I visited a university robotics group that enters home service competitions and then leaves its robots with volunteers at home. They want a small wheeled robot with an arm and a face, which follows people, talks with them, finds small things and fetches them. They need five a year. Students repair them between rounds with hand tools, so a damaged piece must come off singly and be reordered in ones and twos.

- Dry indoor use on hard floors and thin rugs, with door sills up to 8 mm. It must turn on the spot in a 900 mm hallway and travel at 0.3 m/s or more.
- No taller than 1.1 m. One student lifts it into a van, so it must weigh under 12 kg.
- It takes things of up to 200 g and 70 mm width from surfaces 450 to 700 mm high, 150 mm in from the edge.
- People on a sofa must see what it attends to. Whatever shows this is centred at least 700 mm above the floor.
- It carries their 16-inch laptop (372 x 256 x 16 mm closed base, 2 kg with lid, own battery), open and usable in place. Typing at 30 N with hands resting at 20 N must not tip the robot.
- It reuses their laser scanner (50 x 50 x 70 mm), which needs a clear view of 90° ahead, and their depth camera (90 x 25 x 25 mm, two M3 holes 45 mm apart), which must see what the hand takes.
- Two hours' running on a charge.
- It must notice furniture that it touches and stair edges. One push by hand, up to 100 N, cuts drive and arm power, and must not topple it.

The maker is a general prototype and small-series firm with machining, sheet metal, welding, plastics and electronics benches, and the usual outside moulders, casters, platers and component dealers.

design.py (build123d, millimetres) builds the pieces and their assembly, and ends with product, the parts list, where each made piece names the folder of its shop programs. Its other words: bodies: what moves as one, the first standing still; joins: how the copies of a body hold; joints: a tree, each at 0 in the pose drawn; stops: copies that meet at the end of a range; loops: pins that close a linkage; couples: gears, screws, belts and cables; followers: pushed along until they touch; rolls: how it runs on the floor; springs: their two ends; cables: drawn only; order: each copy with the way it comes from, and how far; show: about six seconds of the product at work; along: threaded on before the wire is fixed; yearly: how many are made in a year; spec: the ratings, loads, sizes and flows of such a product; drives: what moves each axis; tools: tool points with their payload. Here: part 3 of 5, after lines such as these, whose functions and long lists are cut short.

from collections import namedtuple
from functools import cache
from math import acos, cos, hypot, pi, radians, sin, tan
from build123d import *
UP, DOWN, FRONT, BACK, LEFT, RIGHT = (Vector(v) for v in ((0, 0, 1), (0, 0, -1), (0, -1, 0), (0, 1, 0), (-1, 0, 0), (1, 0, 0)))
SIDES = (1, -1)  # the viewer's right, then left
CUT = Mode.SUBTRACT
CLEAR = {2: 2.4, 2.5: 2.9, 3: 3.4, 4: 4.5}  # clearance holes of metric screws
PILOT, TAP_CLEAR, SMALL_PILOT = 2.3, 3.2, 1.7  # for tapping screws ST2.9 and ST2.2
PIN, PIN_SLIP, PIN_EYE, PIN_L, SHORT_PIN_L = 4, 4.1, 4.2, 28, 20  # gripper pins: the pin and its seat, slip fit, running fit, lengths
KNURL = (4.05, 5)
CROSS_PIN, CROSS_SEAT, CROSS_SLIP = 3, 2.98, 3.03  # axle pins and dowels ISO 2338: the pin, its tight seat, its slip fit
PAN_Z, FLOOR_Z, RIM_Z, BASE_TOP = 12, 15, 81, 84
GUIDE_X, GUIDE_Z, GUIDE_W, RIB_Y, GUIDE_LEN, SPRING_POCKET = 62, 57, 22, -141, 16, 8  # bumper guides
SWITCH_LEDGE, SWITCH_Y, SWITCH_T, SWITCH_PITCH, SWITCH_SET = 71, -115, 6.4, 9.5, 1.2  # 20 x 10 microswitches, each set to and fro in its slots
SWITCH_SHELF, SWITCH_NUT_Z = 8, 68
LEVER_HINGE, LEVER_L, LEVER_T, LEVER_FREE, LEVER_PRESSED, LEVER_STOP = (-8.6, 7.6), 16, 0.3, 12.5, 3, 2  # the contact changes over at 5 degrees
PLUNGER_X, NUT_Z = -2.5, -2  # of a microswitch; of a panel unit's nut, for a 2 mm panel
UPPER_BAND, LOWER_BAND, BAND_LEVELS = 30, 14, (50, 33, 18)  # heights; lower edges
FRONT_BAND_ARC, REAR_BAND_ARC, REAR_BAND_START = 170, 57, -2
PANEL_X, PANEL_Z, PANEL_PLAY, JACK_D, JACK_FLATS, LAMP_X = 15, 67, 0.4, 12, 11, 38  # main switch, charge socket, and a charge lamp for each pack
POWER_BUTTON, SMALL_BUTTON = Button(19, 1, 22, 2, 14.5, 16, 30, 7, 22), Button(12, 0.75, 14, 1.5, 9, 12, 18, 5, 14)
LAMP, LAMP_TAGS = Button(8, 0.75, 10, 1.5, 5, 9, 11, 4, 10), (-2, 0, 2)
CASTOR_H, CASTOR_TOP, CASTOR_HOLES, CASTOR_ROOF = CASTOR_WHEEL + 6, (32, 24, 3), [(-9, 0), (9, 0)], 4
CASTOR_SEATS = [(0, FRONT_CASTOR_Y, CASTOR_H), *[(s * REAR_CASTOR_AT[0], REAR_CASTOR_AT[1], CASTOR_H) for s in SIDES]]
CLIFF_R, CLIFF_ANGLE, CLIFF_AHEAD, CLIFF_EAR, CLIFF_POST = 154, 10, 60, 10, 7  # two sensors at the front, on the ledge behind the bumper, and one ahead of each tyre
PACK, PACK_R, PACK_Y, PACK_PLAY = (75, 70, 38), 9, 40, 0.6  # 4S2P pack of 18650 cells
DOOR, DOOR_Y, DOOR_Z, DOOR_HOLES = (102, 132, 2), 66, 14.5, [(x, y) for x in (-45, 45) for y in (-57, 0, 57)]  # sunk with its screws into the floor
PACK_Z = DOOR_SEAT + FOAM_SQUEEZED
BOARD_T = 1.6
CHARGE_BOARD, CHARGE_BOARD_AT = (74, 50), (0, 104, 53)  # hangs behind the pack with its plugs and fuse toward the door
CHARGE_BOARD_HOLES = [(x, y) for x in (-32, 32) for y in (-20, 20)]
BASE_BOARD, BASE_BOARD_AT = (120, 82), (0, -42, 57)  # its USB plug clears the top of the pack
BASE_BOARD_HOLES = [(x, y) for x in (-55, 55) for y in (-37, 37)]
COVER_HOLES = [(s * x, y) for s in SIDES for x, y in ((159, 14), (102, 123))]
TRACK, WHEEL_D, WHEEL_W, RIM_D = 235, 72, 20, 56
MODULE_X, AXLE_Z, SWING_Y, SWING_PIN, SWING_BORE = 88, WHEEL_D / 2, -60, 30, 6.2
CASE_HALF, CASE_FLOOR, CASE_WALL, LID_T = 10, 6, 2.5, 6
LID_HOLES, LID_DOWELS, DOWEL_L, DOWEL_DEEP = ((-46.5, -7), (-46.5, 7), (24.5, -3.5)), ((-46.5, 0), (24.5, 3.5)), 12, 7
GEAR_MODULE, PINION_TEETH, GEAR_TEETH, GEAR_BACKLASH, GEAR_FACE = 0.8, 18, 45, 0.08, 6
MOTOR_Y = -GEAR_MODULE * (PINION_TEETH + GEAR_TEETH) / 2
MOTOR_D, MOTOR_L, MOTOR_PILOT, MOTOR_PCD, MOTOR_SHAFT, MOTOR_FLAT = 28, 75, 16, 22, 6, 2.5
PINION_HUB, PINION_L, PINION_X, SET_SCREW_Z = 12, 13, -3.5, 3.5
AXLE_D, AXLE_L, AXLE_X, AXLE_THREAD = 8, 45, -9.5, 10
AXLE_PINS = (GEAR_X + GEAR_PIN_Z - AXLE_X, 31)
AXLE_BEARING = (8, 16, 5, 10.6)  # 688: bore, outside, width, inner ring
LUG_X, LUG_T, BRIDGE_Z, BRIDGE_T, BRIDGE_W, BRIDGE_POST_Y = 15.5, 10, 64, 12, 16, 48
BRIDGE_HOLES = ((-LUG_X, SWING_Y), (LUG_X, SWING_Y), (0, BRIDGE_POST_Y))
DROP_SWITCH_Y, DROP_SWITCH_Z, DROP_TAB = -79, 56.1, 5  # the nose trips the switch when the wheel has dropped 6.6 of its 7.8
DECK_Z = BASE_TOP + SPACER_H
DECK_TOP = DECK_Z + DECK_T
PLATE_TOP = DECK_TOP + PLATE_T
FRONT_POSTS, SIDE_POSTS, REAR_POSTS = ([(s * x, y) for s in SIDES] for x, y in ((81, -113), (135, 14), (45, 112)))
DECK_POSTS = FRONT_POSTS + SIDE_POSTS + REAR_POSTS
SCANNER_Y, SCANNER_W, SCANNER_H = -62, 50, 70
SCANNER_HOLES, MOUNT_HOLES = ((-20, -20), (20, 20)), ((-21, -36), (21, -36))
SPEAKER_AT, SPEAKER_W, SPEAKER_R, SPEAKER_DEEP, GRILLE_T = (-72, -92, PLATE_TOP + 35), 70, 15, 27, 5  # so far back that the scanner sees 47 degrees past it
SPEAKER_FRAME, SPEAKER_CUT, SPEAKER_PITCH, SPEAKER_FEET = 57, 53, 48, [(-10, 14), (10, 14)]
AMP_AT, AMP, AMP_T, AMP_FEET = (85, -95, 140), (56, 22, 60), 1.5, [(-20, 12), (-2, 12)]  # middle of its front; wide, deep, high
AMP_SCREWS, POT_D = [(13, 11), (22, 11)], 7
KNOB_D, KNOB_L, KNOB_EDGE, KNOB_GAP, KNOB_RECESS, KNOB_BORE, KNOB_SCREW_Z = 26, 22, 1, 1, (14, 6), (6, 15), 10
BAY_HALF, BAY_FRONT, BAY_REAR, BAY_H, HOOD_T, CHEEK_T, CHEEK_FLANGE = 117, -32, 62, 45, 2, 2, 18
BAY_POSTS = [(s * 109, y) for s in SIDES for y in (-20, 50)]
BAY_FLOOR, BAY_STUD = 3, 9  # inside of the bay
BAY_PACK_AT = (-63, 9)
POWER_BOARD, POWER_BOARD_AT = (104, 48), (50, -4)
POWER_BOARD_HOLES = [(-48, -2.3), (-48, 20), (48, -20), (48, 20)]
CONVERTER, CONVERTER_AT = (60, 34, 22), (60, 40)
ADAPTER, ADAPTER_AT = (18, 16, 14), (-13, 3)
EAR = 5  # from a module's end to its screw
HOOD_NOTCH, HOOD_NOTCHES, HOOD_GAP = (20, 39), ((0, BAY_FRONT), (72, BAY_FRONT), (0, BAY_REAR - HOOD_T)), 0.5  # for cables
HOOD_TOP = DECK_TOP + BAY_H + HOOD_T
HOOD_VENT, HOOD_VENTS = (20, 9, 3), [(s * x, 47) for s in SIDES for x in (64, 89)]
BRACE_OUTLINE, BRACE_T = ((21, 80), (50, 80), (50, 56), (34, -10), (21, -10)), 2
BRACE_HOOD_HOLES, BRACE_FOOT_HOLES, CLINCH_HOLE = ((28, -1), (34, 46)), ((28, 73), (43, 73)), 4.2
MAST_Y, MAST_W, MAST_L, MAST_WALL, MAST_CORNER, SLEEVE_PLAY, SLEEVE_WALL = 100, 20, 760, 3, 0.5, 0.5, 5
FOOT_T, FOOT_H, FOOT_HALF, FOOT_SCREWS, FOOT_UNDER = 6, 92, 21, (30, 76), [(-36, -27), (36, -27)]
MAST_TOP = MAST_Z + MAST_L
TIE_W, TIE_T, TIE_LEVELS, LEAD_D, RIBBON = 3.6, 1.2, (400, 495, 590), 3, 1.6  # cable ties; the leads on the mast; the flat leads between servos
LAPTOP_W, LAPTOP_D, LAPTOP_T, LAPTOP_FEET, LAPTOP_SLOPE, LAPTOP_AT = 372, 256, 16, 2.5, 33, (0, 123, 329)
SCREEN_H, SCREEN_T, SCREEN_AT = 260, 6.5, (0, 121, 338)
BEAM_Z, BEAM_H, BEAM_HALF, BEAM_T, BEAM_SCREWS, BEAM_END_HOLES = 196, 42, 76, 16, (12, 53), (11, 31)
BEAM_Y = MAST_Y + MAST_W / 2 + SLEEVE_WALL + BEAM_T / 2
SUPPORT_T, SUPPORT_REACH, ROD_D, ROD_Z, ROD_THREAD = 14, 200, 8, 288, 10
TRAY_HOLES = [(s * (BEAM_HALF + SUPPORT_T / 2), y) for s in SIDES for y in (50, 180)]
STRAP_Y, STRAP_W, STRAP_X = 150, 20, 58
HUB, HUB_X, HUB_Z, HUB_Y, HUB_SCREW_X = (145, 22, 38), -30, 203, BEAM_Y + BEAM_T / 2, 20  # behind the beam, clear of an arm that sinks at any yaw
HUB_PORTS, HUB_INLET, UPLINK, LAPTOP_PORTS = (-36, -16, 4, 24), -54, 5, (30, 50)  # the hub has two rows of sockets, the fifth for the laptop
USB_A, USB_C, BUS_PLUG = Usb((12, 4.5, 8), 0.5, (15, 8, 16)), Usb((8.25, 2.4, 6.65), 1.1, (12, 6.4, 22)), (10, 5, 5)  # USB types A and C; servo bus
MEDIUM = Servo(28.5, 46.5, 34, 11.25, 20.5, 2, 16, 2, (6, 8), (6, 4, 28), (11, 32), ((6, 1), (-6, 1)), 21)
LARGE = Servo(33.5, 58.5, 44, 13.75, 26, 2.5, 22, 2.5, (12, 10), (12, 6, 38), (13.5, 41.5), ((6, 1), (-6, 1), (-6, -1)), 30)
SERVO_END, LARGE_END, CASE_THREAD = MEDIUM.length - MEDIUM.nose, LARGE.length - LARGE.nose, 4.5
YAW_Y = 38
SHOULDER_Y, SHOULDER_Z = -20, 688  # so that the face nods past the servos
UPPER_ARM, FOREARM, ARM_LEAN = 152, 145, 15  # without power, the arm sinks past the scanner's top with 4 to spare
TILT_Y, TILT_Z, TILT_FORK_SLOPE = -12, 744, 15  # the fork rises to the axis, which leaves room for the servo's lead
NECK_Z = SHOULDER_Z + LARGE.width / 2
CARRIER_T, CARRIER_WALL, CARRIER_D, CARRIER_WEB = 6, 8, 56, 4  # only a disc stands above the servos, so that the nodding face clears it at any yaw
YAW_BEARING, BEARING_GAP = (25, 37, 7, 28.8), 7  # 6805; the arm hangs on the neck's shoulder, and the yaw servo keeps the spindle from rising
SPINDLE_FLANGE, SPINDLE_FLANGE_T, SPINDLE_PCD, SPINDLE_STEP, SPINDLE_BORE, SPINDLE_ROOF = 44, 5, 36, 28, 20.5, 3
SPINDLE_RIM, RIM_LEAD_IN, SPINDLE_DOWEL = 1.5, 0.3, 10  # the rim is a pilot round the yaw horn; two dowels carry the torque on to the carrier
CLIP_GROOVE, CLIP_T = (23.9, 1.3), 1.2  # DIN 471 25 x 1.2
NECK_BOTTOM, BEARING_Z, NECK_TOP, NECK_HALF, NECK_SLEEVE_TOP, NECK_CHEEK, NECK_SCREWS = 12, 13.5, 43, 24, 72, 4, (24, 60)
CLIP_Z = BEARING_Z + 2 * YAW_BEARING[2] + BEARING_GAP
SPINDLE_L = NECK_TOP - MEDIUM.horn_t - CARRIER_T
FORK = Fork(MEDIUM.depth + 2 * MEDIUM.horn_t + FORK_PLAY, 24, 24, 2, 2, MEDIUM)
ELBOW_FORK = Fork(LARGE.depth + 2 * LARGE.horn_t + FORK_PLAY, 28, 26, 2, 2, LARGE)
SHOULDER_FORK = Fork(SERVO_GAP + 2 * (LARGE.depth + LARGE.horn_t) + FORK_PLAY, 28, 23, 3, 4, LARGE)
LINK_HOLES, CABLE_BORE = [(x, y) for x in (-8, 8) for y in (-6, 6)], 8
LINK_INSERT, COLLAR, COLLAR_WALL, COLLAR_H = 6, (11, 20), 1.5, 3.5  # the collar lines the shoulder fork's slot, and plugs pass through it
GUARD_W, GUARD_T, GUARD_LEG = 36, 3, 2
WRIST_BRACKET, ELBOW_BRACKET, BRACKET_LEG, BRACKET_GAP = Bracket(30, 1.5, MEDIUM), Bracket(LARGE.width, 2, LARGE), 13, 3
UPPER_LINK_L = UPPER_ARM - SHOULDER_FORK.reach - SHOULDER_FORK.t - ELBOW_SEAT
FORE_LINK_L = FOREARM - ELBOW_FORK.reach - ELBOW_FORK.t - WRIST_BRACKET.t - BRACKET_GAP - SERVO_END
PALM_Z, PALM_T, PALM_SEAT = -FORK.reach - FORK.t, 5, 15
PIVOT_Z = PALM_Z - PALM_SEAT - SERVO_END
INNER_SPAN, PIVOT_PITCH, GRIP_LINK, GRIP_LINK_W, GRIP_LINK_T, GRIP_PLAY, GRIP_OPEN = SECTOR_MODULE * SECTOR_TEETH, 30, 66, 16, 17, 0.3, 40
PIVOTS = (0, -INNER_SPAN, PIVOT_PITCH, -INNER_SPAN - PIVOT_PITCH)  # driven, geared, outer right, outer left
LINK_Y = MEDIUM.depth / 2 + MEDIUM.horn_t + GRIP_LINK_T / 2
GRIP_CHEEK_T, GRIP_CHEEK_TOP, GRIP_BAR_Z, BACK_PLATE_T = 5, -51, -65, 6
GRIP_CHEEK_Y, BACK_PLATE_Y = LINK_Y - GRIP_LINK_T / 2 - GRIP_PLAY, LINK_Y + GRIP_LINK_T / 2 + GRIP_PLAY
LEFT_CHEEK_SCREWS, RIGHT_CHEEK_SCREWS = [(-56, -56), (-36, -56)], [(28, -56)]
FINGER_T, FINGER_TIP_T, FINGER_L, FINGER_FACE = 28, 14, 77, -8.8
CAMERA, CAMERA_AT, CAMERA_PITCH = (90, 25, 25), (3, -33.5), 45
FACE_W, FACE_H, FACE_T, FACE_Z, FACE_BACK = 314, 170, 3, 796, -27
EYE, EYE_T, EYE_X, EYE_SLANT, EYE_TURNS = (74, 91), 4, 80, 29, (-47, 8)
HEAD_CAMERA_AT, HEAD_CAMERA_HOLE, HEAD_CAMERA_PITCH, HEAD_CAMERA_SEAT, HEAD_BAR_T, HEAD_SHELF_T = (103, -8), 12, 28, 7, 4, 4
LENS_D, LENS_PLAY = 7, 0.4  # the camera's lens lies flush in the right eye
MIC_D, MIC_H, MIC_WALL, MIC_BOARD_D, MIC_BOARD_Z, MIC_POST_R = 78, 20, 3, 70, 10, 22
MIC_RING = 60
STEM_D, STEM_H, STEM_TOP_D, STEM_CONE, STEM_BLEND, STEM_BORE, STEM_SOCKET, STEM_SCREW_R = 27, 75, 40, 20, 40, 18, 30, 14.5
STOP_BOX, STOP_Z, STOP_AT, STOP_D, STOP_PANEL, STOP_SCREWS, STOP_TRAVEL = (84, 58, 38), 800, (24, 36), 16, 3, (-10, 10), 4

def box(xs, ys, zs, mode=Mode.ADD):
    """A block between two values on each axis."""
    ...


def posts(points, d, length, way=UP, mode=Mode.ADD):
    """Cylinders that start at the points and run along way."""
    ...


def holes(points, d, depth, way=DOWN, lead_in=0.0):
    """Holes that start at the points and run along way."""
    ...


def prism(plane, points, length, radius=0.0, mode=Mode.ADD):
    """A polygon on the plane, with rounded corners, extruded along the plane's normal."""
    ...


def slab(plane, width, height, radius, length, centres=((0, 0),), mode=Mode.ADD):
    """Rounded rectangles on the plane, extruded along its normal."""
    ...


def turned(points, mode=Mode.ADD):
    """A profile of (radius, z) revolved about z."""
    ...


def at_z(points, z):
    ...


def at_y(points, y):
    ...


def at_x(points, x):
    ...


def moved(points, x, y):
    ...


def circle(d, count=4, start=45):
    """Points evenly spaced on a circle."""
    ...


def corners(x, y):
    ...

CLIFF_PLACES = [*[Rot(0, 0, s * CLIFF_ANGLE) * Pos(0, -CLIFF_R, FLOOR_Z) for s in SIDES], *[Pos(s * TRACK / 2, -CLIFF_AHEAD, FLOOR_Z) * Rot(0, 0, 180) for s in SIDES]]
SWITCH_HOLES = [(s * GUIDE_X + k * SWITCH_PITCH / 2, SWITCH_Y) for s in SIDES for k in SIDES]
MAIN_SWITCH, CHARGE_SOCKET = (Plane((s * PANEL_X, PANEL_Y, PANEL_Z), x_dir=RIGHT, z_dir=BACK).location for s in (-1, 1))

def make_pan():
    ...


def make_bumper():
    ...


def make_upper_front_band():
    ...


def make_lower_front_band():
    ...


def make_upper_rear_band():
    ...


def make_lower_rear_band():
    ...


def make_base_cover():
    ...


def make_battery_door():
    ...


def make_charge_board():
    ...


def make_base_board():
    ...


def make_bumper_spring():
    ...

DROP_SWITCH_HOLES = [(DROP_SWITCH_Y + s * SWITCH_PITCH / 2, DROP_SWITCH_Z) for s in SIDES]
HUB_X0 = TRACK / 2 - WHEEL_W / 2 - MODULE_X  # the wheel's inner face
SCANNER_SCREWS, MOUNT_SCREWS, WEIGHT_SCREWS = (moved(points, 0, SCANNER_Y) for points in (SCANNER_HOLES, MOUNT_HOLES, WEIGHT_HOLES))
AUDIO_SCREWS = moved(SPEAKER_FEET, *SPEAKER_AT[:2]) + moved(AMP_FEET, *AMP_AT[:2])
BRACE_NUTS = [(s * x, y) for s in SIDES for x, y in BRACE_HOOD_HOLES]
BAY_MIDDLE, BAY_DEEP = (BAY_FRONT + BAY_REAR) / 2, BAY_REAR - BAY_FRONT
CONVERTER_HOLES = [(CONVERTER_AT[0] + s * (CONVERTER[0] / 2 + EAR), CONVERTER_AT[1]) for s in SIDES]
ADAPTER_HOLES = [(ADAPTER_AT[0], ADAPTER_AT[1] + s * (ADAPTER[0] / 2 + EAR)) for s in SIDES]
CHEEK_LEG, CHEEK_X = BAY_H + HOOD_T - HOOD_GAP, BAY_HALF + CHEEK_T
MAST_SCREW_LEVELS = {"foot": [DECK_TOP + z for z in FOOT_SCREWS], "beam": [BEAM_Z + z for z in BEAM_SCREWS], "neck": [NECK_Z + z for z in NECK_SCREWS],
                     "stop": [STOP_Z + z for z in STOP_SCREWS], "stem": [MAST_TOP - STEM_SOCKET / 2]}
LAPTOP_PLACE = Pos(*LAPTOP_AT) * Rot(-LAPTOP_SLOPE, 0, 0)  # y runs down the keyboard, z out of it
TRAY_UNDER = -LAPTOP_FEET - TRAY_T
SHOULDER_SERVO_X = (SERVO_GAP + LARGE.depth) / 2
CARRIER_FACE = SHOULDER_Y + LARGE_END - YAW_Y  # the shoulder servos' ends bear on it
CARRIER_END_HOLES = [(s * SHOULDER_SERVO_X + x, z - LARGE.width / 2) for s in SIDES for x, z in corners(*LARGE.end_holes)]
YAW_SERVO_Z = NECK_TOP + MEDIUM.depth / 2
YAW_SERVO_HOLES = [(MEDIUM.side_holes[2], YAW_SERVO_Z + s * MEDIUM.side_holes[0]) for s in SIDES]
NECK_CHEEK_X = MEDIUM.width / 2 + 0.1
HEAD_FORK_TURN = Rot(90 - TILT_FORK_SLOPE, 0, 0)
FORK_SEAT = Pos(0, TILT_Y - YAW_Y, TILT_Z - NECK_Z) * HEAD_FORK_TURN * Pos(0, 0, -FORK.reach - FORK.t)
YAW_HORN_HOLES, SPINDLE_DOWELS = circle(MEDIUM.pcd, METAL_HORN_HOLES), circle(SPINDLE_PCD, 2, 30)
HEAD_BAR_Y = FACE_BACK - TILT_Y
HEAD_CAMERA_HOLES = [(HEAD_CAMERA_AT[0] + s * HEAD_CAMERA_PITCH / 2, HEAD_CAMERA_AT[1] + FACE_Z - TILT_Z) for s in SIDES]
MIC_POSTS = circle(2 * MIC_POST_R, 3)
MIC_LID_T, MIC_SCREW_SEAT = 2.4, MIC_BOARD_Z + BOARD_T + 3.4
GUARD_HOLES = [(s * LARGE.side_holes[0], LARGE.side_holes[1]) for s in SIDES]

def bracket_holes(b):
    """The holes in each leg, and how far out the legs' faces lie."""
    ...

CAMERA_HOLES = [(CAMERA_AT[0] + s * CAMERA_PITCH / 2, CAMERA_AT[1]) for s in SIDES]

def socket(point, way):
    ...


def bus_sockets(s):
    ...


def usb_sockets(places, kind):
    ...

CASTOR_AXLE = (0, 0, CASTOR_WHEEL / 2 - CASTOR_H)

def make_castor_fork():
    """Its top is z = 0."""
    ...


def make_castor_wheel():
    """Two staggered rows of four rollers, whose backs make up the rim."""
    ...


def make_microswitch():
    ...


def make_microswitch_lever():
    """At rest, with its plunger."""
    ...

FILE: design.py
def make_microswitch_terminals():
    with BuildPart() as tags:
        for x in (-8, 0.8, 8):
            box((x - 0.25, x + 0.25), (-9.3, -2.9), (1.6, 4.8))
        holes([(-9, -7.1, SWITCH_T / 2)], 1.6, 18, RIGHT)
    return tags.part


def make_cliff_sensor():
    with BuildPart() as sensor:
        box((-7, 7), (-4.5, 4.5), (0, 10))
        box((-5, 5), (-3, 3), (-2.5, 0))
        slab(Plane.XY.offset(CLIFF_POST), 7, 12, 3, 2, [(0, CLIFF_EAR - 2.5)])
        holes([(0, CLIFF_EAR, CLIFF_POST)], TAP_CLEAR, 2, UP)
        holes([(s * 2.4, 0, -2.5) for s in SIDES], 3.2, 1, UP)
    return sensor.part


def make_battery_pack():
    with BuildPart() as pack:
        slab(Plane.XZ.offset(-PACK[1] / 2), PACK[0], PACK[2], PACK_R, PACK[1], [(0, PACK[2] / 2)])
    return pack.part


def push_button(b):
    """Its head bears on z = 0."""
    r, top = b.d / 2, b.head_h + 0.3
    with BuildPart() as button:
        turned([(0, top), (b.cap / 2, top), (b.cap / 2, b.head_h), (b.head / 2 - 0.8, b.head_h), (b.head / 2, b.head_h - 0.8), (b.head / 2, 0), (r, 0), (r, -b.thread_l),
                (r - 1, -b.thread_l), (r - 1, -b.depth), (0, -b.depth)])
        for s in SIDES:
            box((s * r / 2 - 0.25, s * r / 2 + 0.25), (-1.2, 1.2), (-b.depth - b.tabs, -b.depth))
    return button.part


def make_charge_lamp():
    """Its bezel bears on z = 0."""
    r = LAMP.d / 2
    with BuildPart() as lamp:
        turned([(0, LAMP.head_h), (LAMP.head / 2 - 0.6, LAMP.head_h), (LAMP.head / 2, LAMP.head_h - 0.6), (LAMP.head / 2, 0), (r, 0), (r, -LAMP.thread_l), (r - 1, -LAMP.thread_l), (r - 1, -LAMP.depth), (0, -LAMP.depth)])
        with Locations((0, 0, 1)):
            Sphere(LAMP.cap / 2)
        posts([(x, 0, -LAMP.depth) for x in LAMP_TAGS], 0.6, LAMP.tabs, DOWN)
    return lamp.part


def make_charge_socket():
    with BuildPart() as jack:
        turned([(0, 2), (6.4, 2), (6.9, 1.5), (6.9, 0), (JACK_D / 2, 0), (JACK_D / 2, -14), (0, -14)])
        for s in SIDES:  # two flats keep it from turning
            box((-JACK_D, JACK_D), (s * JACK_FLATS / 2, s * JACK_D), (-14, 0), CUT)
        holes([(0, 0, 2)], 6.3, 10)
    return jack.part


def make_charge_contacts():
    with BuildPart() as contacts:
        posts([(0, 0, -8)], 2.45, 9)
        for y in (-4, 0, 4):
            box((-1.1, 1.1), (y - 0.2, y + 0.2), (-18.5, -14))
        holes([(0, -5, -17)], 1.2, 10, BACK)
    return contacts.part


def panel_nut(d, flats, height, turn=0):
    with BuildPart() as body:
        with BuildSketch(Plane.XY.offset(NUT_Z)):
            RegularPolygon(flats / 2, 6, major_radius=False, rotation=turn)
            Circle(d / 2, mode=CUT)
        extrude(amount=-height)
    return body.part


def make_stop_button():
    with BuildPart() as body:
        turned([(0, 5), (9, 5), (10, 4), (10, 0), (STOP_D / 2, 0), (STOP_D / 2, -9.5), (0, -9.5)])
        holes([(0, 0, 5)], 13.2, 0.8 + STOP_TRAVEL)
    return body.part


def make_stop_mushroom():
    with BuildPart() as head:
        posts([(0, 0, 13)], 30, 14)
        fillet(head.edges().group_by(Axis.Z)[-1], 7)
        posts([(0, 0, 13)], 13.1, 8.8, DOWN)
    return head.part


def make_stop_contacts():
    with BuildPart() as contacts:
        slab(Plane.XY.offset(-9.5), 20, 20, 2, -6)
        box((-8.65, 8.65), (-8.9, 8.9), (-28, -15.5))
        for x, y in corners(4.4, 6.7):
            box((x - 1.4, x + 1.4), (y - 0.25, y + 0.25), (-34, -28))
    return contacts.part


def make_stop_nut():
    with BuildPart() as ring:
        posts([(0, 0, NUT_Z)], 20, 4, DOWN)
        holes(at_z(circle(20, 12, 0), NUT_Z), 2, 4)
        holes([(0, 0, NUT_Z)], STOP_D, 4)
    return ring.part


def eared_module(size):
    """A potted module with an ear at each end."""
    with BuildPart() as module:
        slab(Plane.XY, size[0], size[1], 2, size[2])
        slab(Plane.XY, size[0] + 2 * EAR + 7, 10, 3, 2)
        holes([(s * (size[0] / 2 + EAR), 0, 0) for s in SIDES], TAP_CLEAR, 2, UP)
    return module.part


def make_converter():
    with BuildPart() as converter:
        add(eared_module(CONVERTER))
        with Locations((0, 0, CONVERTER[2])), GridLocations(0, 5, 1, 6):
            Box(CONVERTER[0], 2.5, 10, mode=CUT)
    return converter.part


def make_bus_adapter():
    return eared_module(ADAPTER)


def make_scanner():
    with BuildPart() as base:
        slab(Plane.XY, SCANNER_W, SCANNER_W, 4, 35)
        holes(at_z(SCANNER_HOLES, 0), 3, 6, UP)
    return base.part


def make_scanner_collar():
    with BuildPart() as collar:
        slab(Plane.XY.offset(35), SCANNER_W, SCANNER_W, 4, 7)
        chamfer(collar.edges().group_by(Axis.Z)[-1], 1)
    return collar.part


def make_scanner_head():
    with BuildPart() as head:
        turned([(0, 42), (24.5, 42), (24.5, 46), (20.5, SCANNER_H - 7), (21, SCANNER_H - 7), (21, SCANNER_H - 1.5), (19.5, SCANNER_H), (0, SCANNER_H)])
    return head.part


def make_loudspeaker():
    with BuildPart() as speaker:
        slab(Plane.XY, SPEAKER_FRAME, SPEAKER_FRAME, 5, 1)
        turned([(0, 0), (26, 0), (17, -11), (17, -19), (0, -19)])
        turned([(0, 1), (24, 1), (8, -7), (5, -5), (0, -4)], CUT)
        holes(at_z(corners(SPEAKER_PITCH / 2, SPEAKER_PITCH / 2), 0), CLEAR[3], 1, UP)
    return speaker.part


def make_amplifier():
    """A board on the back of its volume control, whose bush stands along +z."""
    with BuildPart() as amplifier:
        turned([(0, 6), (POT_D / 2, 6), (POT_D / 2, 0), (8, 0), (8, -9), (0, -9)])
        box((-17, 17), (-14, 14), (-10.6, -9))
        box((-14, 4), (-12, -2), (-14, -10.6))
        holes([(0, 0, 6)], KNOB_BORE[0] + 0.1, 10)
    return amplifier.part


def make_amplifier_shaft():
    with BuildPart() as shaft:
        posts([(0, 0, -4)], KNOB_BORE[0], 19)
        box((1.5, 4), (-3, 3), (8, 20), CUT)
    return shaft.part


HUB_SOCKETS = dict(enumerate([socket((x - HUB_X, HUB[1] / 2, k * HUB[2] / 2), UP * k) for k in (-1, 1) for x in HUB_PORTS], 1))
HUB_SUPPLY = socket((HUB_INLET - HUB_X, HUB[1] / 2, -HUB[2] / 2), DOWN)
HUB_OUTLETS = [place for n, place in HUB_SOCKETS.items() if n != UPLINK]
LAPTOP_SOCKETS = [Plane((s * LAPTOP_W / 2, y, 9.5), x_dir=BACK * s, z_dir=RIGHT * s).location for s in SIDES for y in LAPTOP_PORTS]
CAMERA_SOCKET = socket((-32, CAMERA[1] / 2, -CAMERA[2] / 2), BACK)


def make_hub():
    """The origin is the middle of the face that lies on the beam."""
    with BuildPart() as hub:
        slab(Plane.XZ, HUB[0], HUB[2], 4, -HUB[1])
        screws = [(s * HUB_SCREW_X, 0) for s in SIDES]
        holes(at_y(screws, 0), TAP_CLEAR, HUB[1], BACK)
        holes(at_y(screws, 6), 6.2, HUB[1], BACK)
        usb_sockets(HUB_OUTLETS, USB_A)
        usb_sockets([HUB_SOCKETS[UPLINK]], USB_C)
    return hub.part


def hinge_blade(s):
    with BuildPart() as blade:
        box((s * 120, s * 150), (2.5, 4.5), (-5, 16))
        box((s * 120, s * 150), (2.5, 9), (-5, -2))
        posts([(s * x, 1, 11) for x in (127, 143)], 4, 4.2, BACK)  # the screws that hold the lid on it
    return Pos(*SCREEN_AT) * blade.part


def make_laptop():
    with BuildPart() as base:
        slab(Plane.XY, LAPTOP_W, LAPTOP_D, 9, LAPTOP_T, [(0, LAPTOP_D / 2)])
        chamfer(base.edges().group_by(Axis.Z)[0], 4)
        slab(Plane.XY, 300, 6, 2.5, -LAPTOP_FEET, [(0, 25), (0, LAPTOP_D - 20)])
        slab(Plane.XY, 308, 108, 6, 0.6, [(0, 85)], CUT)  # the sunk panel round the air inlets
        slab(Plane.XY, 44, 4, 1.5, 1.5, [(s * 128, 36 + 8 * k) for s in SIDES for k in range(13)], CUT)
        slab(Plane.XY.offset(LAPTOP_T - 1.5), 292, 102, 3, 2, [(0, 84)], CUT)
        with Locations((0, 84, LAPTOP_T - 0.9)), GridLocations(19, 19, 15, 5):
            Box(16, 16, 1.2)  # keys
        slab(Plane.XY.offset(LAPTOP_T - 0.4), 125, 72, 3, 1, [(0, 208)], CUT)  # touch pad
        usb_sockets(LAPTOP_SOCKETS, USB_A)
        for s in SIDES:  # hinge blades, which stand in the lid
            add(LAPTOP_PLACE.inverse() * hinge_blade(s))
    return base.part


def make_laptop_lid():
    """The origin is the middle of the lower edge of its back."""
    with BuildPart() as lid:
        slab(Plane.XZ, LAPTOP_W, SCREEN_H, 5, -SCREEN_T, [(0, SCREEN_H / 2)])
        chamfer(lid.edges().group_by(Axis.Y)[0], 1.5)
        box((8 - LAPTOP_W / 2, LAPTOP_W / 2 - 8), (SCREEN_T - 1, SCREEN_T), (20, SCREEN_H - 10), CUT)
        prism(Plane.YZ.offset(-LAPTOP_W / 2), [(3, -1), (SCREEN_T + 1, -1), (SCREEN_T + 1, 4)], LAPTOP_W, mode=CUT)
        for s in SIDES:
            add(Pos(*SCREEN_AT).inverse() * hinge_blade(s), mode=CUT)
    return lid.part


def make_laptop_screen():
    with BuildPart() as screen:
        box((9.5 - LAPTOP_W / 2, LAPTOP_W / 2 - 9.5), (SCREEN_T - 1, SCREEN_T - 0.2), (21.5, SCREEN_H - 11.5))
    return screen.part


def make_laptop_strap():
    """Round the keyboard half, and through two slots under the tray's middle."""
    def loop(t):
        right = [(STRAP_X + t, TRAY_UNDER - t), (STRAP_X + t, -t), (LAPTOP_W / 2 + t, -t), (LAPTOP_W / 2 + t, LAPTOP_T + t)]
        return right + [(-x, z) for x, z in reversed(right)]

    with BuildPart() as strap:
        prism(Plane.XZ.offset(-STRAP_Y - STRAP_W / 2), loop(1), STRAP_W)
        prism(Plane.XZ.offset(-STRAP_Y - STRAP_W / 2), loop(0), STRAP_W, mode=CUT)
    return strap.part


def make_wrist_camera():
    """Its back is z = 0, and it looks along -z."""
    wide, high, deep = CAMERA
    with BuildPart() as camera:
        slab(Plane.XY, wide, high, high / 2 - 2, -deep)
        fillet(camera.edges().group_by(Axis.Z)[-1], 4)
        slab(Plane.XY.offset(-deep), wide - 4, high - 4, high / 2 - 4, 1, mode=CUT)
        for s in SIDES:
            slab(Plane.XZ.offset(s * high / 2), 62, 2, 0.9, -s * 1.5, [(0, -9)], CUT)  # vents
        slab(Plane.XZ.offset(high / 2), 1.6, 4, 0.7, -0.6, [(x, -19) for x in range(12, 34, 3)], CUT)
        usb_sockets([CAMERA_SOCKET], USB_C)
        holes([(s * CAMERA_PITCH / 2, 0, 0) for s in SIDES], 3, 4)
    return camera.part


def make_wrist_camera_window():
    wide, high, deep = CAMERA
    with BuildPart() as window:
        slab(Plane.XY.offset(-deep), wide - 4, high - 4, high / 2 - 4, 1)
        holes([(x, 0, -deep) for x in (-32, -17, 11, 32)], 8, 0.4, UP)
    return window.part


def make_head_camera():
    with BuildPart() as camera:
        slab(Plane.XY, 20, 20, 2, -10)
        slab(Plane.XY, HEAD_CAMERA_PITCH + 6, 8, 3, -3)
        posts([(0, 0, 0)], HEAD_CAMERA_HOLE - 1, HEAD_CAMERA_SEAT + 2)
        posts([(0, 0, 0)], LENS_D, HEAD_CAMERA_SEAT + FACE_T + EYE_T)
        holes([(s * HEAD_CAMERA_PITCH / 2, 0, 0) for s in SIDES], 2.4, 3)
    return camera.part


def make_microphone_board():
    with BuildPart() as array:
        posts([(0, 0, 0)], MIC_BOARD_D, BOARD_T)
        with Locations((0, 0, BOARD_T)), PolarLocations(MIC_RING / 2, 4):
            Box(4, 3, 2.4)
        box((-6, 6), (-6, 6), (BOARD_T, BOARD_T + 1.2))
        box((-4, 4), (-3, 3), (-3, 0))
        holes(at_z(MIC_POSTS, 0), TAP_CLEAR, BOARD_T, UP)
    return array.part


# ======== Standard parts ========
def bearing_ring(size, inner):
    bore, outside, width, split = size
    with BuildPart() as ring:
        posts([(0, 0, 0)], split if inner else outside, width)
        holes([(0, 0, 0)], bore if inner else split + 0.1, width, UP)
        if not inner:  # the shields lie below the outer ring's faces
            holes([(0, 0, 0)], outside - 2.6, 0.3, UP)
            holes([(0, 0, width)], outside - 2.6, 0.3)
    return ring.part


def hexagon(z, flats, height, mode=Mode.ADD):
    with BuildSketch(Plane.XY.offset(z)) as outline:
        RegularPolygon(flats / 2, 6, major_radius=False)
    extrude(outline.sketch, amount=height, mode=mode)


def cap_screw(d, length):
    head, key = {2: (3.8, 1.5), 2.5: (4.5, 2), 3: (5.5, 2.5)}[d]
    with BuildPart() as screw:
        turned([(0, -length), (0.38 * d, -length), (d / 2, 0.12 * d - length), (d / 2, 0), (head / 2, 0), (head / 2, 0.9 * d), (head / 2 - 0.1 * d, d), (0, d)])
        hexagon(d, key, -0.55 * d, CUT)
    return screw.part


def button_screw(d, length):
    head, high, key = {3: (5.7, 1.65, 2), 4: (7.6, 2.2, 2.5)}[d]
    with BuildPart() as screw:
        turned([(0, -length), (0.38 * d, -length), (d / 2, 0.12 * d - length), (d / 2, 0), (head / 2, 0), (head / 2, 0.15 * high), (0.36 * head, 0.7 * high), (0.2 * head, high), (0, high)])
        hexagon(high, key, -0.6 * high, CUT)
    return screw.part


def tapping_screw(d, length):
    head, high = 1.9 * d, 0.83 * d
    with BuildPart() as screw:
        turned([(0, -length), (0.1 * d, -length), (d / 2, 0.8 * d - length), (d / 2, 0), (head / 2, 0), (head / 2, 0.58 * high), (0.33 * head, high), (0, high)])
        with Locations((0, 0, high)), PolarLocations(0, 2, angular_range=180):
            Box(d, 0.25 * d, high, mode=CUT)
    return screw.part

def set_screw(length):
    with BuildPart() as screw:
        turned([(0, -length), (1.15, -length), (1.5, 0.35 - length), (1.5, 0), (0, 0)])
        hexagon(0, 1.5, -1.4, CUT)
    return screw.part


def shoulder_screw(length):
    """ISO 7379, 6 mm with an M5 thread; the shoulder's end is z = 0."""
    with BuildPart() as screw:
        turned([(0, -9.5), (2, -9.5), (2.5, -9), (2.5, -2.4), (1.9, -2.4), (1.9, 0), (3, 0), (3, length), (5, length), (5, length + 4.5), (0, length + 4.5)])
        hexagon(length + 4.5, 3, -2.4, CUT)
    return screw.part


def insert(d, length):
    with BuildPart() as bush:
        posts([(0, 0, 0)], d + 1, length, DOWN)
        holes([(0, 0, 0)], d, length)
    return bush.part


def dowel(d, length):
    with BuildPart() as pin:
        posts([(0, 0, 0)], d, length)
        chamfer(pin.edges().filter_by(GeomType.CIRCLE), 0.1 * d)
    return pin.part


def knurled_pin(length):
    """z = 0 is its knurled end."""
    r, (knurl, long) = PIN / 2, KNURL
    with BuildPart() as pin:
        turned([(0, 0), (knurl / 2, 0), (knurl / 2, -long), (r, -long), (r, 0.4 - length), (r - 0.4, -length), (0, -length)])
    return pin.part


def nut(d, flats, height):
    with BuildPart() as body:
        hexagon(0, flats, height)
        holes([(0, 0, 0)], d, height, UP)
    return body.part


def clinch_nut():
    with BuildPart() as body:
        turned([(1.5, -0.9), (CLINCH_HOLE / 2, -0.9), (CLINCH_HOLE / 2, 0), (3.15, 0), (3.15, 1.5), (1.5, 1.5)])
    return body.part


def make_vent_grommet():
    wide, high, r = HOOD_VENT
    with BuildPart() as grommet:
        slab(Plane.XY.offset(-1), wide + 2, high + 2, r + 1, HOOD_T + 2)
        slab(Plane.XY, wide + 4, high + 4, r, HOOD_T, mode=CUT)
        slab(Plane.XY, wide, high, r, HOOD_T)
        slab(Plane.XY.offset(-1), wide - 2, high - 2, r - 1, HOOD_T + 2, mode=CUT)
    return grommet.part


def make_notch_edging():
    """Channel that lines a notch of the hood; the origin is the middle of the notch's mouth, on the sheet's front face."""
    half, high = HOOD_NOTCH[0] / 2, HOOD_NOTCH[1]
    with BuildPart() as edging:
        box((-half - 1.5, half + 1.5), (-0.8, HOOD_T + 0.8), (0, high + 1.5))
        box((-half - 2, half + 2), (0, HOOD_T), (0, high + 2), CUT)
        box((-half, half), (0, HOOD_T), (0, high))
        box((0.8 - half, half - 0.8), (-1, HOOD_T + 1), (0, high - 0.8), CUT)
    return edging.part


def make_cable_tie():
    """Drawn round the mast, and over the leads on its left, front and rear faces."""
    def loop(t):
        half, over = MAST_W / 2 + t, MAST_W / 2 + LEAD_D + t
        return [(half, half), (3, over), (-3, over), (-half, half), (-over, 4.5), (-over, -4.5), (-half, -half), (-3, -over), (3, -over), (half, -half)]

    with BuildPart() as tie:
        prism(Plane.XY, loop(TIE_T), TIE_W, MAST_CORNER + TIE_T)
        slab(Plane.XY.offset(TIE_W / 2 - 3.1), 6.4, 4.6, 1, 6.2, [(0, MAST_W / 2 + LEAD_D + 2.3)])
        prism(Plane.XY, loop(0), TIE_W, MAST_CORNER, CUT)
    return tie.part


def make_circlip():
    with BuildPart() as clip:
        posts([(0, -0.7, 0)], CLIP_GROOVE[0] + 4.6, CLIP_T)
        posts([(s * 4.1, 14, 0) for s in SIDES], 4.4, CLIP_T)
        holes([(0, 0, 0)], CLIP_GROOVE[0], CLIP_T, UP)
        box((-2.1, 2.1), (0, 20), (0, CLIP_T), CUT)
        holes([(s * 4.1, 14, 0) for s in SIDES], 2, CLIP_T, UP)
    return clip.part


# ======== Places ========
def facing(point, way):
    """A place whose z axis points along way."""
    return Plane(point, z_dir=way).location


def row(points, way, frame=Location()):
    return [frame * facing(p, way) for p in points]


def both_sides(points, x, frame):
    """Places on the faces at +x and -x of a frame, pointing outward."""
    return [place for s in SIDES for place in row(at_x(points, s * x), RIGHT * s, frame)]


ALONG_X, FORWARD = Rot(0, 90, 0), Rot(90, 0, 0)  # turn a piece's z to +x, to -y
MODULES = [Pos(MODULE_X, 0, AXLE_Z), Pos(-MODULE_X, 0, AXLE_Z) * Rot(0, 180, 0)]
MOTORS = [m * Pos(-CASE_HALF, MOTOR_Y, 0) * ALONG_X for m in MODULES]
PINIONS = [m * Pos(0, 0, CASE_HALF + PINION_X) * Rot(0, 0, 90 + 180 / PINION_TEETH) for m in MOTORS]
AXLES = [m * ALONG_X * Rot(0, 0, -90) for m in MODULES]
AXLE_BEARINGS = [a * Pos(0, 0, x) for a in AXLES for x in (CASE_FLOOR - CASE_HALF - AXLE_BEARING[2], CASE_HALF)]
BRIDGES = [Pos(s * MODULE_X, 0, BRIDGE_Z) for s in SIDES]
BUMP_SWITCHES = [Plane((s * GUIDE_X, SWITCH_Y, SWITCH_LEDGE + (1 + s) * SWITCH_T / 2), x_dir=LEFT * s, z_dir=DOWN * s).location for s in SIDES]
DROP_SWITCHES = [Plane((s * MODULE_X - SWITCH_T / 2, DROP_SWITCH_Y, DROP_SWITCH_Z), x_dir=FRONT, z_dir=RIGHT).location for s in SIDES]
PRESSED = Pos(*LEVER_HINGE) * Rot(0, 0, LEVER_PRESSED - LEVER_FREE) * Pos(*LEVER_HINGE).inverse()
CASTORS = [Pos(*seat) for seat in CASTOR_SEATS]
CHARGER = Pos(*CHARGE_BOARD_AT) * Rot(0, 180, 0)
BAY = Pos(0, 0, DECK_TOP)
POWER = BAY * Pos(*POWER_BOARD_AT, BAY_STUD)
CHEEKS = [Pos(0, BAY_MIDDLE, HOOD_TOP) * Rot(0, 0, a) * Pos(CHEEK_X, 0, 0) for a in (0, 180)]
BRACES = [Pos(0, 0, HOOD_TOP), Pos(0, 0, HOOD_TOP + BRACE_T) * Rot(0, 180, 0)]
SCANNER = Pos(0, SCANNER_Y, PLATE_TOP)
SPEAKER = Pos(*SPEAKER_AT) * FORWARD
VOLUME = Pos(*AMP_AT) * Pos(0, AMP_T, 0) * FORWARD
KNOB = VOLUME * Pos(0, 0, AMP_T + KNOB_GAP) * Rot(0, 0, -90)
SUPPORTS = [Pos(s * (BEAM_HALF + SUPPORT_T / 2), BEAM_Y, BEAM_Z) for s in SIDES]
NECK = Pos(0, YAW_Y, NECK_Z)
YAW_BEARINGS = [NECK * Pos(0, 0, z) for z in (BEARING_Z, CLIP_Z - YAW_BEARING[2])]
YAW_SERVO = NECK * Plane((0, 0, YAW_SERVO_Z), x_dir=DOWN, z_dir=BACK).location
SHOULDER_SERVOS = [Plane((s * SHOULDER_SERVO_X, SHOULDER_Y, SHOULDER_Z), x_dir=RIGHT * s, z_dir=BACK).location for s in SIDES]
TILT = Pos(0, TILT_Y, TILT_Z)
HEAD_FORK = TILT * HEAD_FORK_TURN
FACE = Pos(0, FACE_BACK, FACE_Z) * FORWARD
EYES = [FACE * Pos(s * EYE_X, 0, FACE_T) * Rot(0, 0, turn) for s, turn in zip(SIDES, EYE_TURNS)]
MIC = Pos(0, MAST_Y, MAST_TOP + STEM_H)
STOP = Pos(0, MAST_Y + MAST_W / 2, STOP_Z)
STOP_BUTTON, RESET_BUTTON = (STOP * Pos(s * STOP_AT[0], STOP_AT[1], STOP_BOX[2] / 2) for s in (-1, 1))
SHOULDER = Pos(0, SHOULDER_Y, SHOULDER_Z) * Rot(-ARM_LEAN, 0, 0)
UPPER_LINK = SHOULDER * Pos(0, 0, -SHOULDER_FORK.reach - SHOULDER_FORK.t)
ELBOW = SHOULDER * Pos(0, 0, -UPPER_ARM)
ELBOW_MOUNT = UPPER_LINK * Pos(0, 0, -UPPER_LINK_L - ELBOW_BRACKET.t)
FORE_LINK = ELBOW * Pos(0, 0, -ELBOW_FORK.reach - ELBOW_FORK.t)
WRIST_MOUNT = FORE_LINK * Pos(0, 0, -FORE_LINK_L - WRIST_BRACKET.t)
WRIST = ELBOW * Pos(0, 0, -FOREARM)
HAND = WRIST * Rot(ARM_LEAN, 0, 0)
GRIP_SERVO = HAND * Pos(0, 0, PIVOT_Z) * Rot(0, 0, 90)
GRIP_LINKS = [HAND * Pos(x, LINK_Y, PIVOT_Z) * Rot(0, 0, turn) * FORWARD * Pos(0, 0, -GRIP_LINK_T / 2) for x, turn in zip(PIVOTS, (0, 0, 0, 180))]
FINGERS = [HAND * Pos(x, LINK_Y, PIVOT_Z - GRIP_LINK) * Rot(0, 0, turn) for x, turn in zip(PIVOTS, (0, 180))]
WRIST_CAMERA = HAND * Pos(*CAMERA_AT, PALM_Z - PALM_T)
SERVOS = {"yaw": ("Servo-1", YAW_SERVO, MEDIUM), "elbow": ("Elbow servo-1", ELBOW, LARGE), "wrist": ("Servo-2", WRIST, MEDIUM), "tilt": ("Light servo-1", TILT, MEDIUM),
          "grip": ("Light servo-2", GRIP_SERVO, MEDIUM), "shoulder": ("Shoulder servo-1", SHOULDER_SERVOS[0], LARGE), "twin": ("Shoulder servo-2", SHOULDER_SERVOS[1], LARGE)}
HUB_PLACE = Pos(HUB_X, HUB_Y, HUB_Z)
DOCK = LAPTOP_PLACE * LAPTOP_SOCKETS[-1]
USB_C_PLUGS = [HUB_PLACE * HUB_SOCKETS[UPLINK], WRIST_CAMERA * CAMERA_SOCKET]
BUS_ENDS = {"yaw": {"out": 0, "in": 1}, "tilt": {"in": 1}, "elbow": {"in": 0, "out": 1}, "wrist": {"in": 0, "out": 1}, "grip": {"in": 0}, "shoulder": {"in": 0, "out": 1}, "twin": {"in": 2}}
BUS_PLUGS = {f"{name} {end}": (case, place * bus_sockets(size)[k]) for name, (case, place, size) in SERVOS.items() for end, k in BUS_ENDS[name].items()}  # the servo, and the plug's place in it

# ======== Fasteners: name -> (designation, shape, length) ========
Standard = namedtuple("Standard", "bought build length")
STANDARD = {
    **{f"Cap screw M{d}x{n}": Standard(f"ISO4762 M{d}x{n}", lambda d=d, n=n: cap_screw(d, n), n)
       for d, n in ((2, 5), (2, 6), (2, 12), (2, 16), (2, 20), (2.5, 5), (2.5, 6), (2.5, 8), (2.5, 12), (2.5, 20), (3, 10), (3, 14))},
    **{f"Button screw M{d}x{n}": Standard(f"ISO7380 M{d}x{n}", lambda d=d, n=n: button_screw(d, n), n) for d, n in ((3, 6), (3, 8), (4, 8), (4, 10), (4, 20), (4, 25))},
    **{f"Tapping screw {d}x{n}": Standard(f"TAPPING {d}x{n}", lambda d=d, n=n: tapping_screw(d, n), n)
       for d, n in ((2.2, 9.5), (2.9, 9.5), (2.9, 13), (2.9, 16), (2.9, 19))},
    **{f"Insert M{d}x{n}": Standard(f"INSERT M{d}x{n}", lambda d=d, n=n: insert(d, n), n) for d, n in ((2.5, 4), (2.5, LINK_INSERT), (4, 8), (5, 8))},
    **{f"Set screw M3x{n}": Standard(f"ISO4026 M3x{n}", lambda n=n: set_screw(n), n) for n in (4, 10)},
    **{f"Shoulder screw 6x{n}": Standard(f"shoulder screw 6 x {n}, M5, ISO 7379, 12.9", lambda n=n: shoulder_screw(n), n + 10) for n in (20, SWING_PIN)},
    **{f"Pin 3x{n}": Standard(f"ISO2338 3x{n}", lambda n=n: dowel(CROSS_PIN, n), n) for n in (SPINDLE_DOWEL, DOWEL_L, 16)},
    **{name: Standard(f"knurled-end pin 4 x {n}, stainless", lambda n=n: knurled_pin(n), n) for name, n in (("Knurled pin", PIN_L), ("Short knurled pin", SHORT_PIN_L))},
    "Nut M2": Standard("ISO4032 M2", lambda: nut(2, 4, 1.6), 3),
    "Clinch nut M3": Standard("CLINCH M3", clinch_nut, 2),
}


def fork_screws(f, frame):
    return both_sides(circle(f.servo.pcd), f.inside / 2 + f.t, frame)


# Each set of fasteners: the standard part, the body that it is on, and its places.
# Machine screws and set screws go in with a thread locker that is safe on plastics, which the joins leave out
FIXINGS = {
    "deck inserts": ("Insert M4x8", "base", row(at_z(DECK_POSTS, RIM_Z), UP)),
    "swing inserts": ("Insert M5x8", "base", both_sides([(SWING_Y, AXLE_Z)], MODULE_X - LUG_X + LUG_T / 2, Location())),
    "swing pins": ("Shoulder screw 6x30", "base", both_sides([(SWING_Y, AXLE_Z)], MODULE_X - LUG_X + LUG_T / 2, Location())),
    "bumper inserts": ("Insert M5x8", "bumper", row([(s * GUIDE_X, RIB_Y, GUIDE_Z) for s in SIDES], BACK)),
    "bumper guides": ("Shoulder screw 6x20", "bumper", row([(s * GUIDE_X, RIB_Y, GUIDE_Z) for s in SIDES], BACK)),
    "bump switch nuts": ("Nut M2", "base", [Pos(x, y, SWITCH_NUT_Z) * Rot(180, 0, 90) for x, y in SWITCH_HOLES]),
    "bump switches": ("Cap screw M2x12", "base", row(at_z(SWITCH_HOLES, SWITCH_LEDGE + SWITCH_T), UP)),
    "castors": ("Button screw M4x8", "base", [p for c in CASTORS for p in row(at_z(CASTOR_HOLES, CASTOR_ROOF), UP, c)]),
    "cliff sensors": ("Tapping screw 2.9x9.5", "base", [c * Pos(0, CLIFF_EAR, CLIFF_POST + 2) for c in CLIFF_PLACES]),
    "bridges": ("Tapping screw 2.9x19", "base", [p for b in BRIDGES for p in row(at_z(BRIDGE_HOLES, BRIDGE_T), UP, b)]),
    "base board": ("Tapping screw 2.9x9.5", "base", row(at_z(BASE_BOARD_HOLES, BOARD_T), UP, Pos(*BASE_BOARD_AT))),
    "charge board": ("Tapping screw 2.9x9.5", "base", row(at_z(CHARGE_BOARD_HOLES, BOARD_T), UP, CHARGER)),
    "door": ("Tapping screw 2.9x9.5", "base", row(at_z(moved(DOOR_HOLES, 0, DOOR_Y), DOOR_Z), DOWN)),
    "cover": ("Tapping screw 2.9x9.5", "base", row(at_z(COVER_HOLES, BASE_TOP), UP)),
    "deck": ("Button screw M4x25", "base", row(at_z(FRONT_POSTS, PLATE_TOP) + at_z(REAR_POSTS, DECK_TOP + FOOT_T), UP)),
    "deck sides": ("Button screw M4x20", "base", row(at_z(SIDE_POSTS, DECK_TOP), UP)),
    "scanner": ("Cap screw M3x14", "base", row(at_z(SCANNER_SCREWS, DECK_Z), DOWN)),
    "scanner mount": ("Tapping screw 2.9x16", "base", row(at_z(MOUNT_SCREWS, DECK_Z), DOWN)),
    "front weight": ("Button screw M4x25", "base", row(at_z(WEIGHT_SCREWS, DECK_Z), DOWN)),
    "audio": ("Tapping screw 2.9x16", "base", row(at_z(AUDIO_SCREWS, DECK_Z), DOWN)),
    "bay and foot": ("Tapping screw 2.9x13", "base", row(at_z(BAY_POSTS + moved(FOOT_UNDER, 0, MAST_Y), DECK_Z), DOWN)),
    "grille": ("Tapping screw 2.9x13", "base", row(at_z(corners(SPEAKER_PITCH / 2, SPEAKER_PITCH / 2), GRILLE_T), UP, SPEAKER)),
    "amplifier cover": ("Tapping screw 2.9x9.5", "base", row(at_z(AMP_SCREWS, -AMP[2] / 2), DOWN, Pos(*AMP_AT))),
    "knob": ("Set screw M3x10", "knob", row([(11.5, 0, KNOB_SCREW_Z)], RIGHT, KNOB)),
    "power board": ("Tapping screw 2.9x9.5", "base", row(at_z(moved(POWER_BOARD_HOLES, *POWER_BOARD_AT), BAY_STUD + BOARD_T), UP, BAY)),
    "modules": ("Tapping screw 2.9x9.5", "base", row(at_z(CONVERTER_HOLES + ADAPTER_HOLES, BAY_STUD + 2), UP, BAY)),
    "hood nuts": ("Clinch nut M3", "base", row(at_z(BRACE_NUTS, HOOD_TOP - HOOD_T), DOWN)),
    "hood": ("Tapping screw 2.9x13", "base", row(at_z(BAY_POSTS, HOOD_TOP + CHEEK_T), UP)),
    "braces": ("Button screw M3x6", "base", row(at_z(BRACE_NUTS, HOOD_TOP + BRACE_T), UP)),
    "brace feet": ("Tapping screw 2.9x13", "base", row([(s * x, y, HOOD_TOP + BRACE_T) for s in SIDES for x, y in BRACE_FOOT_HOLES], UP)),
    **{f"{name} screws": ("Button screw M4x10", "base", row([(0, MAST_Y + MAST_W / 2 + SLEEVE_WALL, z) for z in levels], BACK)) for name, levels in MAST_SCREW_LEVELS.items()},
    "beam inserts": ("Insert M4x8", "base", both_sides([(BEAM_Y, BEAM_Z + z) for z in BEAM_END_HOLES], BEAM_HALF, Location())),
    "supports": ("Button screw M4x20", "base", both_sides([(BEAM_Y, BEAM_Z + z) for z in BEAM_END_HOLES], BEAM_HALF + SUPPORT_T, Location())),
    "tie rod": ("Button screw M4x25", "base", both_sides([(BEAM_Y, ROD_Z)], BEAM_HALF + SUPPORT_T, Location())),
    "tray": ("Tapping screw 2.9x9.5", "base", row(at_z(TRAY_HOLES, -LAPTOP_FEET), UP, LAPTOP_PLACE)),
    "hub": ("Tapping screw 2.9x13", "base", row([(HUB_X + s * HUB_SCREW_X, HUB_Y + 6, HUB_Z) for s in SIDES], BACK)),
    "neck inserts": ("Insert M2.5x4", "base", row(at_z(LINK_HOLES, 0), UP, NECK * FORK_SEAT)),
    "head fork": ("Cap screw M2.5x6", "base", row(at_z(LINK_HOLES, -FORK.reach), UP, HEAD_FORK)),
    "tilt horn": ("Cap screw M2x5", "base", fork_screws(FORK, HEAD_FORK)),
    "yaw servo": ("Cap screw M2.5x8", "base", both_sides(YAW_SERVO_HOLES, NECK_CHEEK_X + NECK_CHEEK, NECK)),
    "microphone cup": ("Tapping screw 2.9x9.5", "base", row(at_z(circle(2 * STEM_SCREW_R, 3, 90), MIC_WALL), UP, MIC)),
    "microphone lid": ("Tapping screw 2.9x13", "base", row(at_z(MIC_POSTS, MIC_SCREW_SEAT), UP, MIC)),
    "yaw horn": ("Cap screw M2x6", "shoulder", row(at_z(YAW_HORN_HOLES, CARRIER_T + SPINDLE_L - SPINDLE_ROOF), DOWN, NECK)),
    "spindle dowels": ("Pin 3x10", "shoulder", row(at_z(SPINDLE_DOWELS, CARRIER_T + SPINDLE_FLANGE_T), DOWN, NECK)),
    "carrier": ("Cap screw M3x10", "shoulder", row(at_z(circle(SPINDLE_PCD, start=0), 0), DOWN, NECK)),
    "shoulder servo ends": ("Cap screw M2.5x12", "shoulder", row(at_y(CARRIER_END_HOLES, CARRIER_FACE + CARRIER_WALL), BACK, NECK)),
    "head bracket": ("Cap screw M2.5x8", "head", row(at_z(corners(*MEDIUM.end_holes), SERVO_END + HEAD_SHELF_T), UP, TILT)),
    "head camera": ("Tapping screw 2.2x9.5", "head", row(at_y(HEAD_CAMERA_HOLES, HEAD_BAR_Y + HEAD_CAMERA_SEAT + 3), BACK, TILT)),
    "shoulder horns": ("Cap screw M2.5x6", "upper arm", fork_screws(SHOULDER_FORK, SHOULDER)),
    "upper link inserts": ("Insert M2.5x6", "upper arm", row(at_z(LINK_HOLES, 0), UP, UPPER_LINK) + row(at_z(LINK_HOLES, -UPPER_LINK_L), DOWN, UPPER_LINK)),
    "shoulder fork": ("Cap screw M2.5x8", "upper arm", row(at_z(LINK_HOLES, SHOULDER_FORK.t), UP, UPPER_LINK)),
    "elbow bracket": ("Cap screw M2.5x6", "upper arm", row(at_z(LINK_HOLES, 0), DOWN, ELBOW_MOUNT)),
    "elbow servo": ("Cap screw M2.5x6", "upper arm", both_sides(*bracket_holes(ELBOW_BRACKET), ELBOW_MOUNT)),
    "elbow guard": ("Cap screw M2.5x6", "upper arm", row(at_y(GUARD_HOLES, LARGE.width / 2 + GUARD_LEG), BACK, ELBOW)),
    "elbow horn": ("Cap screw M2.5x6", "forearm", fork_screws(ELBOW_FORK, ELBOW)),
    "forearm inserts": ("Insert M2.5x6", "forearm", row(at_z(LINK_HOLES, 0), UP, FORE_LINK) + row(at_z(LINK_HOLES, -FORE_LINK_L), DOWN, FORE_LINK)),
    "elbow fork": ("Cap screw M2.5x6", "forearm", row(at_z(LINK_HOLES, ELBOW_FORK.t), UP, FORE_LINK)),
    "wrist bracket": ("Cap screw M2.5x6", "forearm", row(at_z(LINK_HOLES, 0), DOWN, WRIST_MOUNT)),
    "wrist servo": ("Cap screw M2.5x5", "forearm", both_sides(*bracket_holes(WRIST_BRACKET), WRIST_MOUNT)),
    "wrist horn": ("Cap screw M2x5", "hand", fork_screws(FORK, HAND)),
    "palm": ("Cap screw M2.5x20", "hand", row(at_z(LINK_HOLES, -FORK.reach), UP, HAND)),
    "wrist camera": ("Button screw M3x8", "hand", row(at_z(CAMERA_HOLES, PALM_Z), UP, HAND)),
    "cheeks": ("Tapping screw 2.9x13", "hand", row(at_y(LEFT_CHEEK_SCREWS + RIGHT_CHEEK_SCREWS, GRIP_CHEEK_Y - GRIP_CHEEK_T), FRONT, HAND)),
    "pivot pins": ("Knurled pin", "hand", row([(x, BACK_PLATE_Y + BACK_PLATE_T, PIVOT_Z) for x in PIVOTS[1:]], BACK, HAND)),
    "drive pivot": ("Short knurled pin", "hand", row([(PIVOTS[0], BACK_PLATE_Y + BACK_PLATE_T, PIVOT_Z)], BACK, HAND)),
    "grip horn": ("Cap screw M2x20", "drive link", row(at_z(circle(MEDIUM.pcd), 0), DOWN, GRIP_LINKS[0])),
}
for k, (side, s) in enumerate(zip(("right", "left"), SIDES)):
    FIXINGS |= {
        f"{side} motor": ("Cap screw M3x10", f"{side} swing arm", row(at_z(circle(MOTOR_PCD), CASE_FLOOR), UP, MOTORS[k])),
        f"{side} dowels": ("Pin 3x12", f"{side} swing arm", row(at_x(LID_DOWELS, CASE_HALF - DOWEL_DEEP), RIGHT, MODULES[k])),
        f"{side} gear lid": ("Tapping screw 2.9x13", f"{side} swing arm", row(at_x(LID_HOLES, CASE_HALF + LID_T), RIGHT, MODULES[k])),
        f"{side} pinion": ("Set screw M3x4", f"{side} pinion", row([(MOTOR_FLAT + 4, 0, SET_SCREW_Z)], RIGHT, PINIONS[k])),
        f"{side} gear pin": ("Pin 3x16", f"{side} wheel", row([(0, -8, AXLE_X + AXLE_PINS[0])], BACK, AXLES[k])),
        f"{side} drive pin": ("Pin 3x16", f"{side} wheel", row([(0, -8, AXLE_X + AXLE_PINS[1])], BACK, AXLES[k])),
        f"{side} wheel": ("Button screw M4x10", f"{side} wheel", [AXLES[k] * Pos(0, 0, HUB_X0 + WHEEL_W)]),
        f"{side} drop switch": ("Cap screw M2x16", "base", row(at_x(DROP_SWITCH_HOLES, s * MODULE_X - SWITCH_T / 2), LEFT)),
        f"{side} drop switch nuts": ("Nut M2", "base", row(at_x(DROP_SWITCH_HOLES, s * MODULE_X + SWITCH_T / 2 + DROP_TAB), RIGHT)),
        f"{side} finger pins": ("Knurled pin", f"{side} finger", row([(x, s * FINGER_T / 2, 0) for x in (0, PIVOT_PITCH)], BACK * s, FINGERS[k])),
    }


def fasteners(piece):
    """Every copy of a standard part, in its place."""
    shape = STANDARD[piece].build()
    return [place * shape for name, _, places in FIXINGS.values() if name == piece for place in places]


def named(label):
    """The names of the copies in one set of fasteners."""
    piece, _, places = FIXINGS[label]
    labels = list(FIXINGS)
    before = sum(len(FIXINGS[other][2]) for other in labels[:labels.index(label)] if FIXINGS[other][0] == piece)
    return [f"{piece}-{before + k + 1}" for k in range(len(places))]


def copies(places, shape):
    return [place * shape for place in places]


if __name__ == "__main__":
    assembly = Compound(children=[
        Location() * make_pan(),  # Pan-1
        Location() * make_bumper(),  # Bumper-1
        Pos(0, 0, RIM_Z) * make_base_cover(),  # Base cover-1
        Pos(0, 0, BAND_LEVELS[0]) * Rot(0, 0, -90 - FRONT_BAND_ARC / 2) * make_upper_front_band(),  # Upper front band-1
        *copies([Pos(0, 0, z) * Rot(0, 0, -90 - FRONT_BAND_ARC / 2) for z in BAND_LEVELS[1:]], make_lower_front_band()),  # Lower front band
        *copies([Pos(0, 0, BAND_LEVELS[0]) * Rot(0, 0, a) for a in (REAR_BAND_START, 180 - REAR_BAND_START - REAR_BAND_ARC)], make_upper_rear_band()),  # Upper rear band
        *copies([Pos(0, 0, z) * Rot(0, 0, a) for a in (REAR_BAND_START, 180 - REAR_BAND_START - REAR_BAND_ARC) for z in BAND_LEVELS[1:]], make_lower_rear_band()),  # Lower rear band
        *copies(row([(s * GUIDE_X, RIB_Y, GUIDE_Z) for s in SIDES], BACK), make_bumper_spring()),  # Bumper spring
        *copies(BUMP_SWITCHES + DROP_SWITCHES, make_microswitch()),  # Microswitch
        *copies([place * PRESSED for place in BUMP_SWITCHES] + DROP_SWITCHES, make_microswitch_lever()),  # Microswitch lever
        *copies(BUMP_SWITCHES + DROP_SWITCHES, make_microswitch_terminals()),  # Microswitch terminals
        *copies(CLIFF_PLACES, make_cliff_sensor()),  # Cliff sensor
        *copies(CASTORS, make_castor_fork()),  # Castor fork
        *copies([c * Pos(*CASTOR_AXLE) for c in CASTORS], make_castor_wheel()),  # Castor wheel
        *copies([Pos(0, PACK_Y, PACK_Z), BAY * Pos(*BAY_PACK_AT, BAY_FLOOR)], make_battery_pack()),  # Battery pack

        Pos(0, DOOR_Y, DOOR_Z) * make_battery_door(),  # Battery door-1
        CHARGER * make_charge_board(),  # Charge board-1
        Pos(*BASE_BOARD_AT) * make_base_board(),  # Base board-1
        MAIN_SWITCH * push_button(POWER_BUTTON),  # Main switch-1
        CHARGE_SOCKET * make_charge_socket(),  # Charge socket-1
        CHARGE_SOCKET * make_charge_contacts(),  # Charge contacts-1
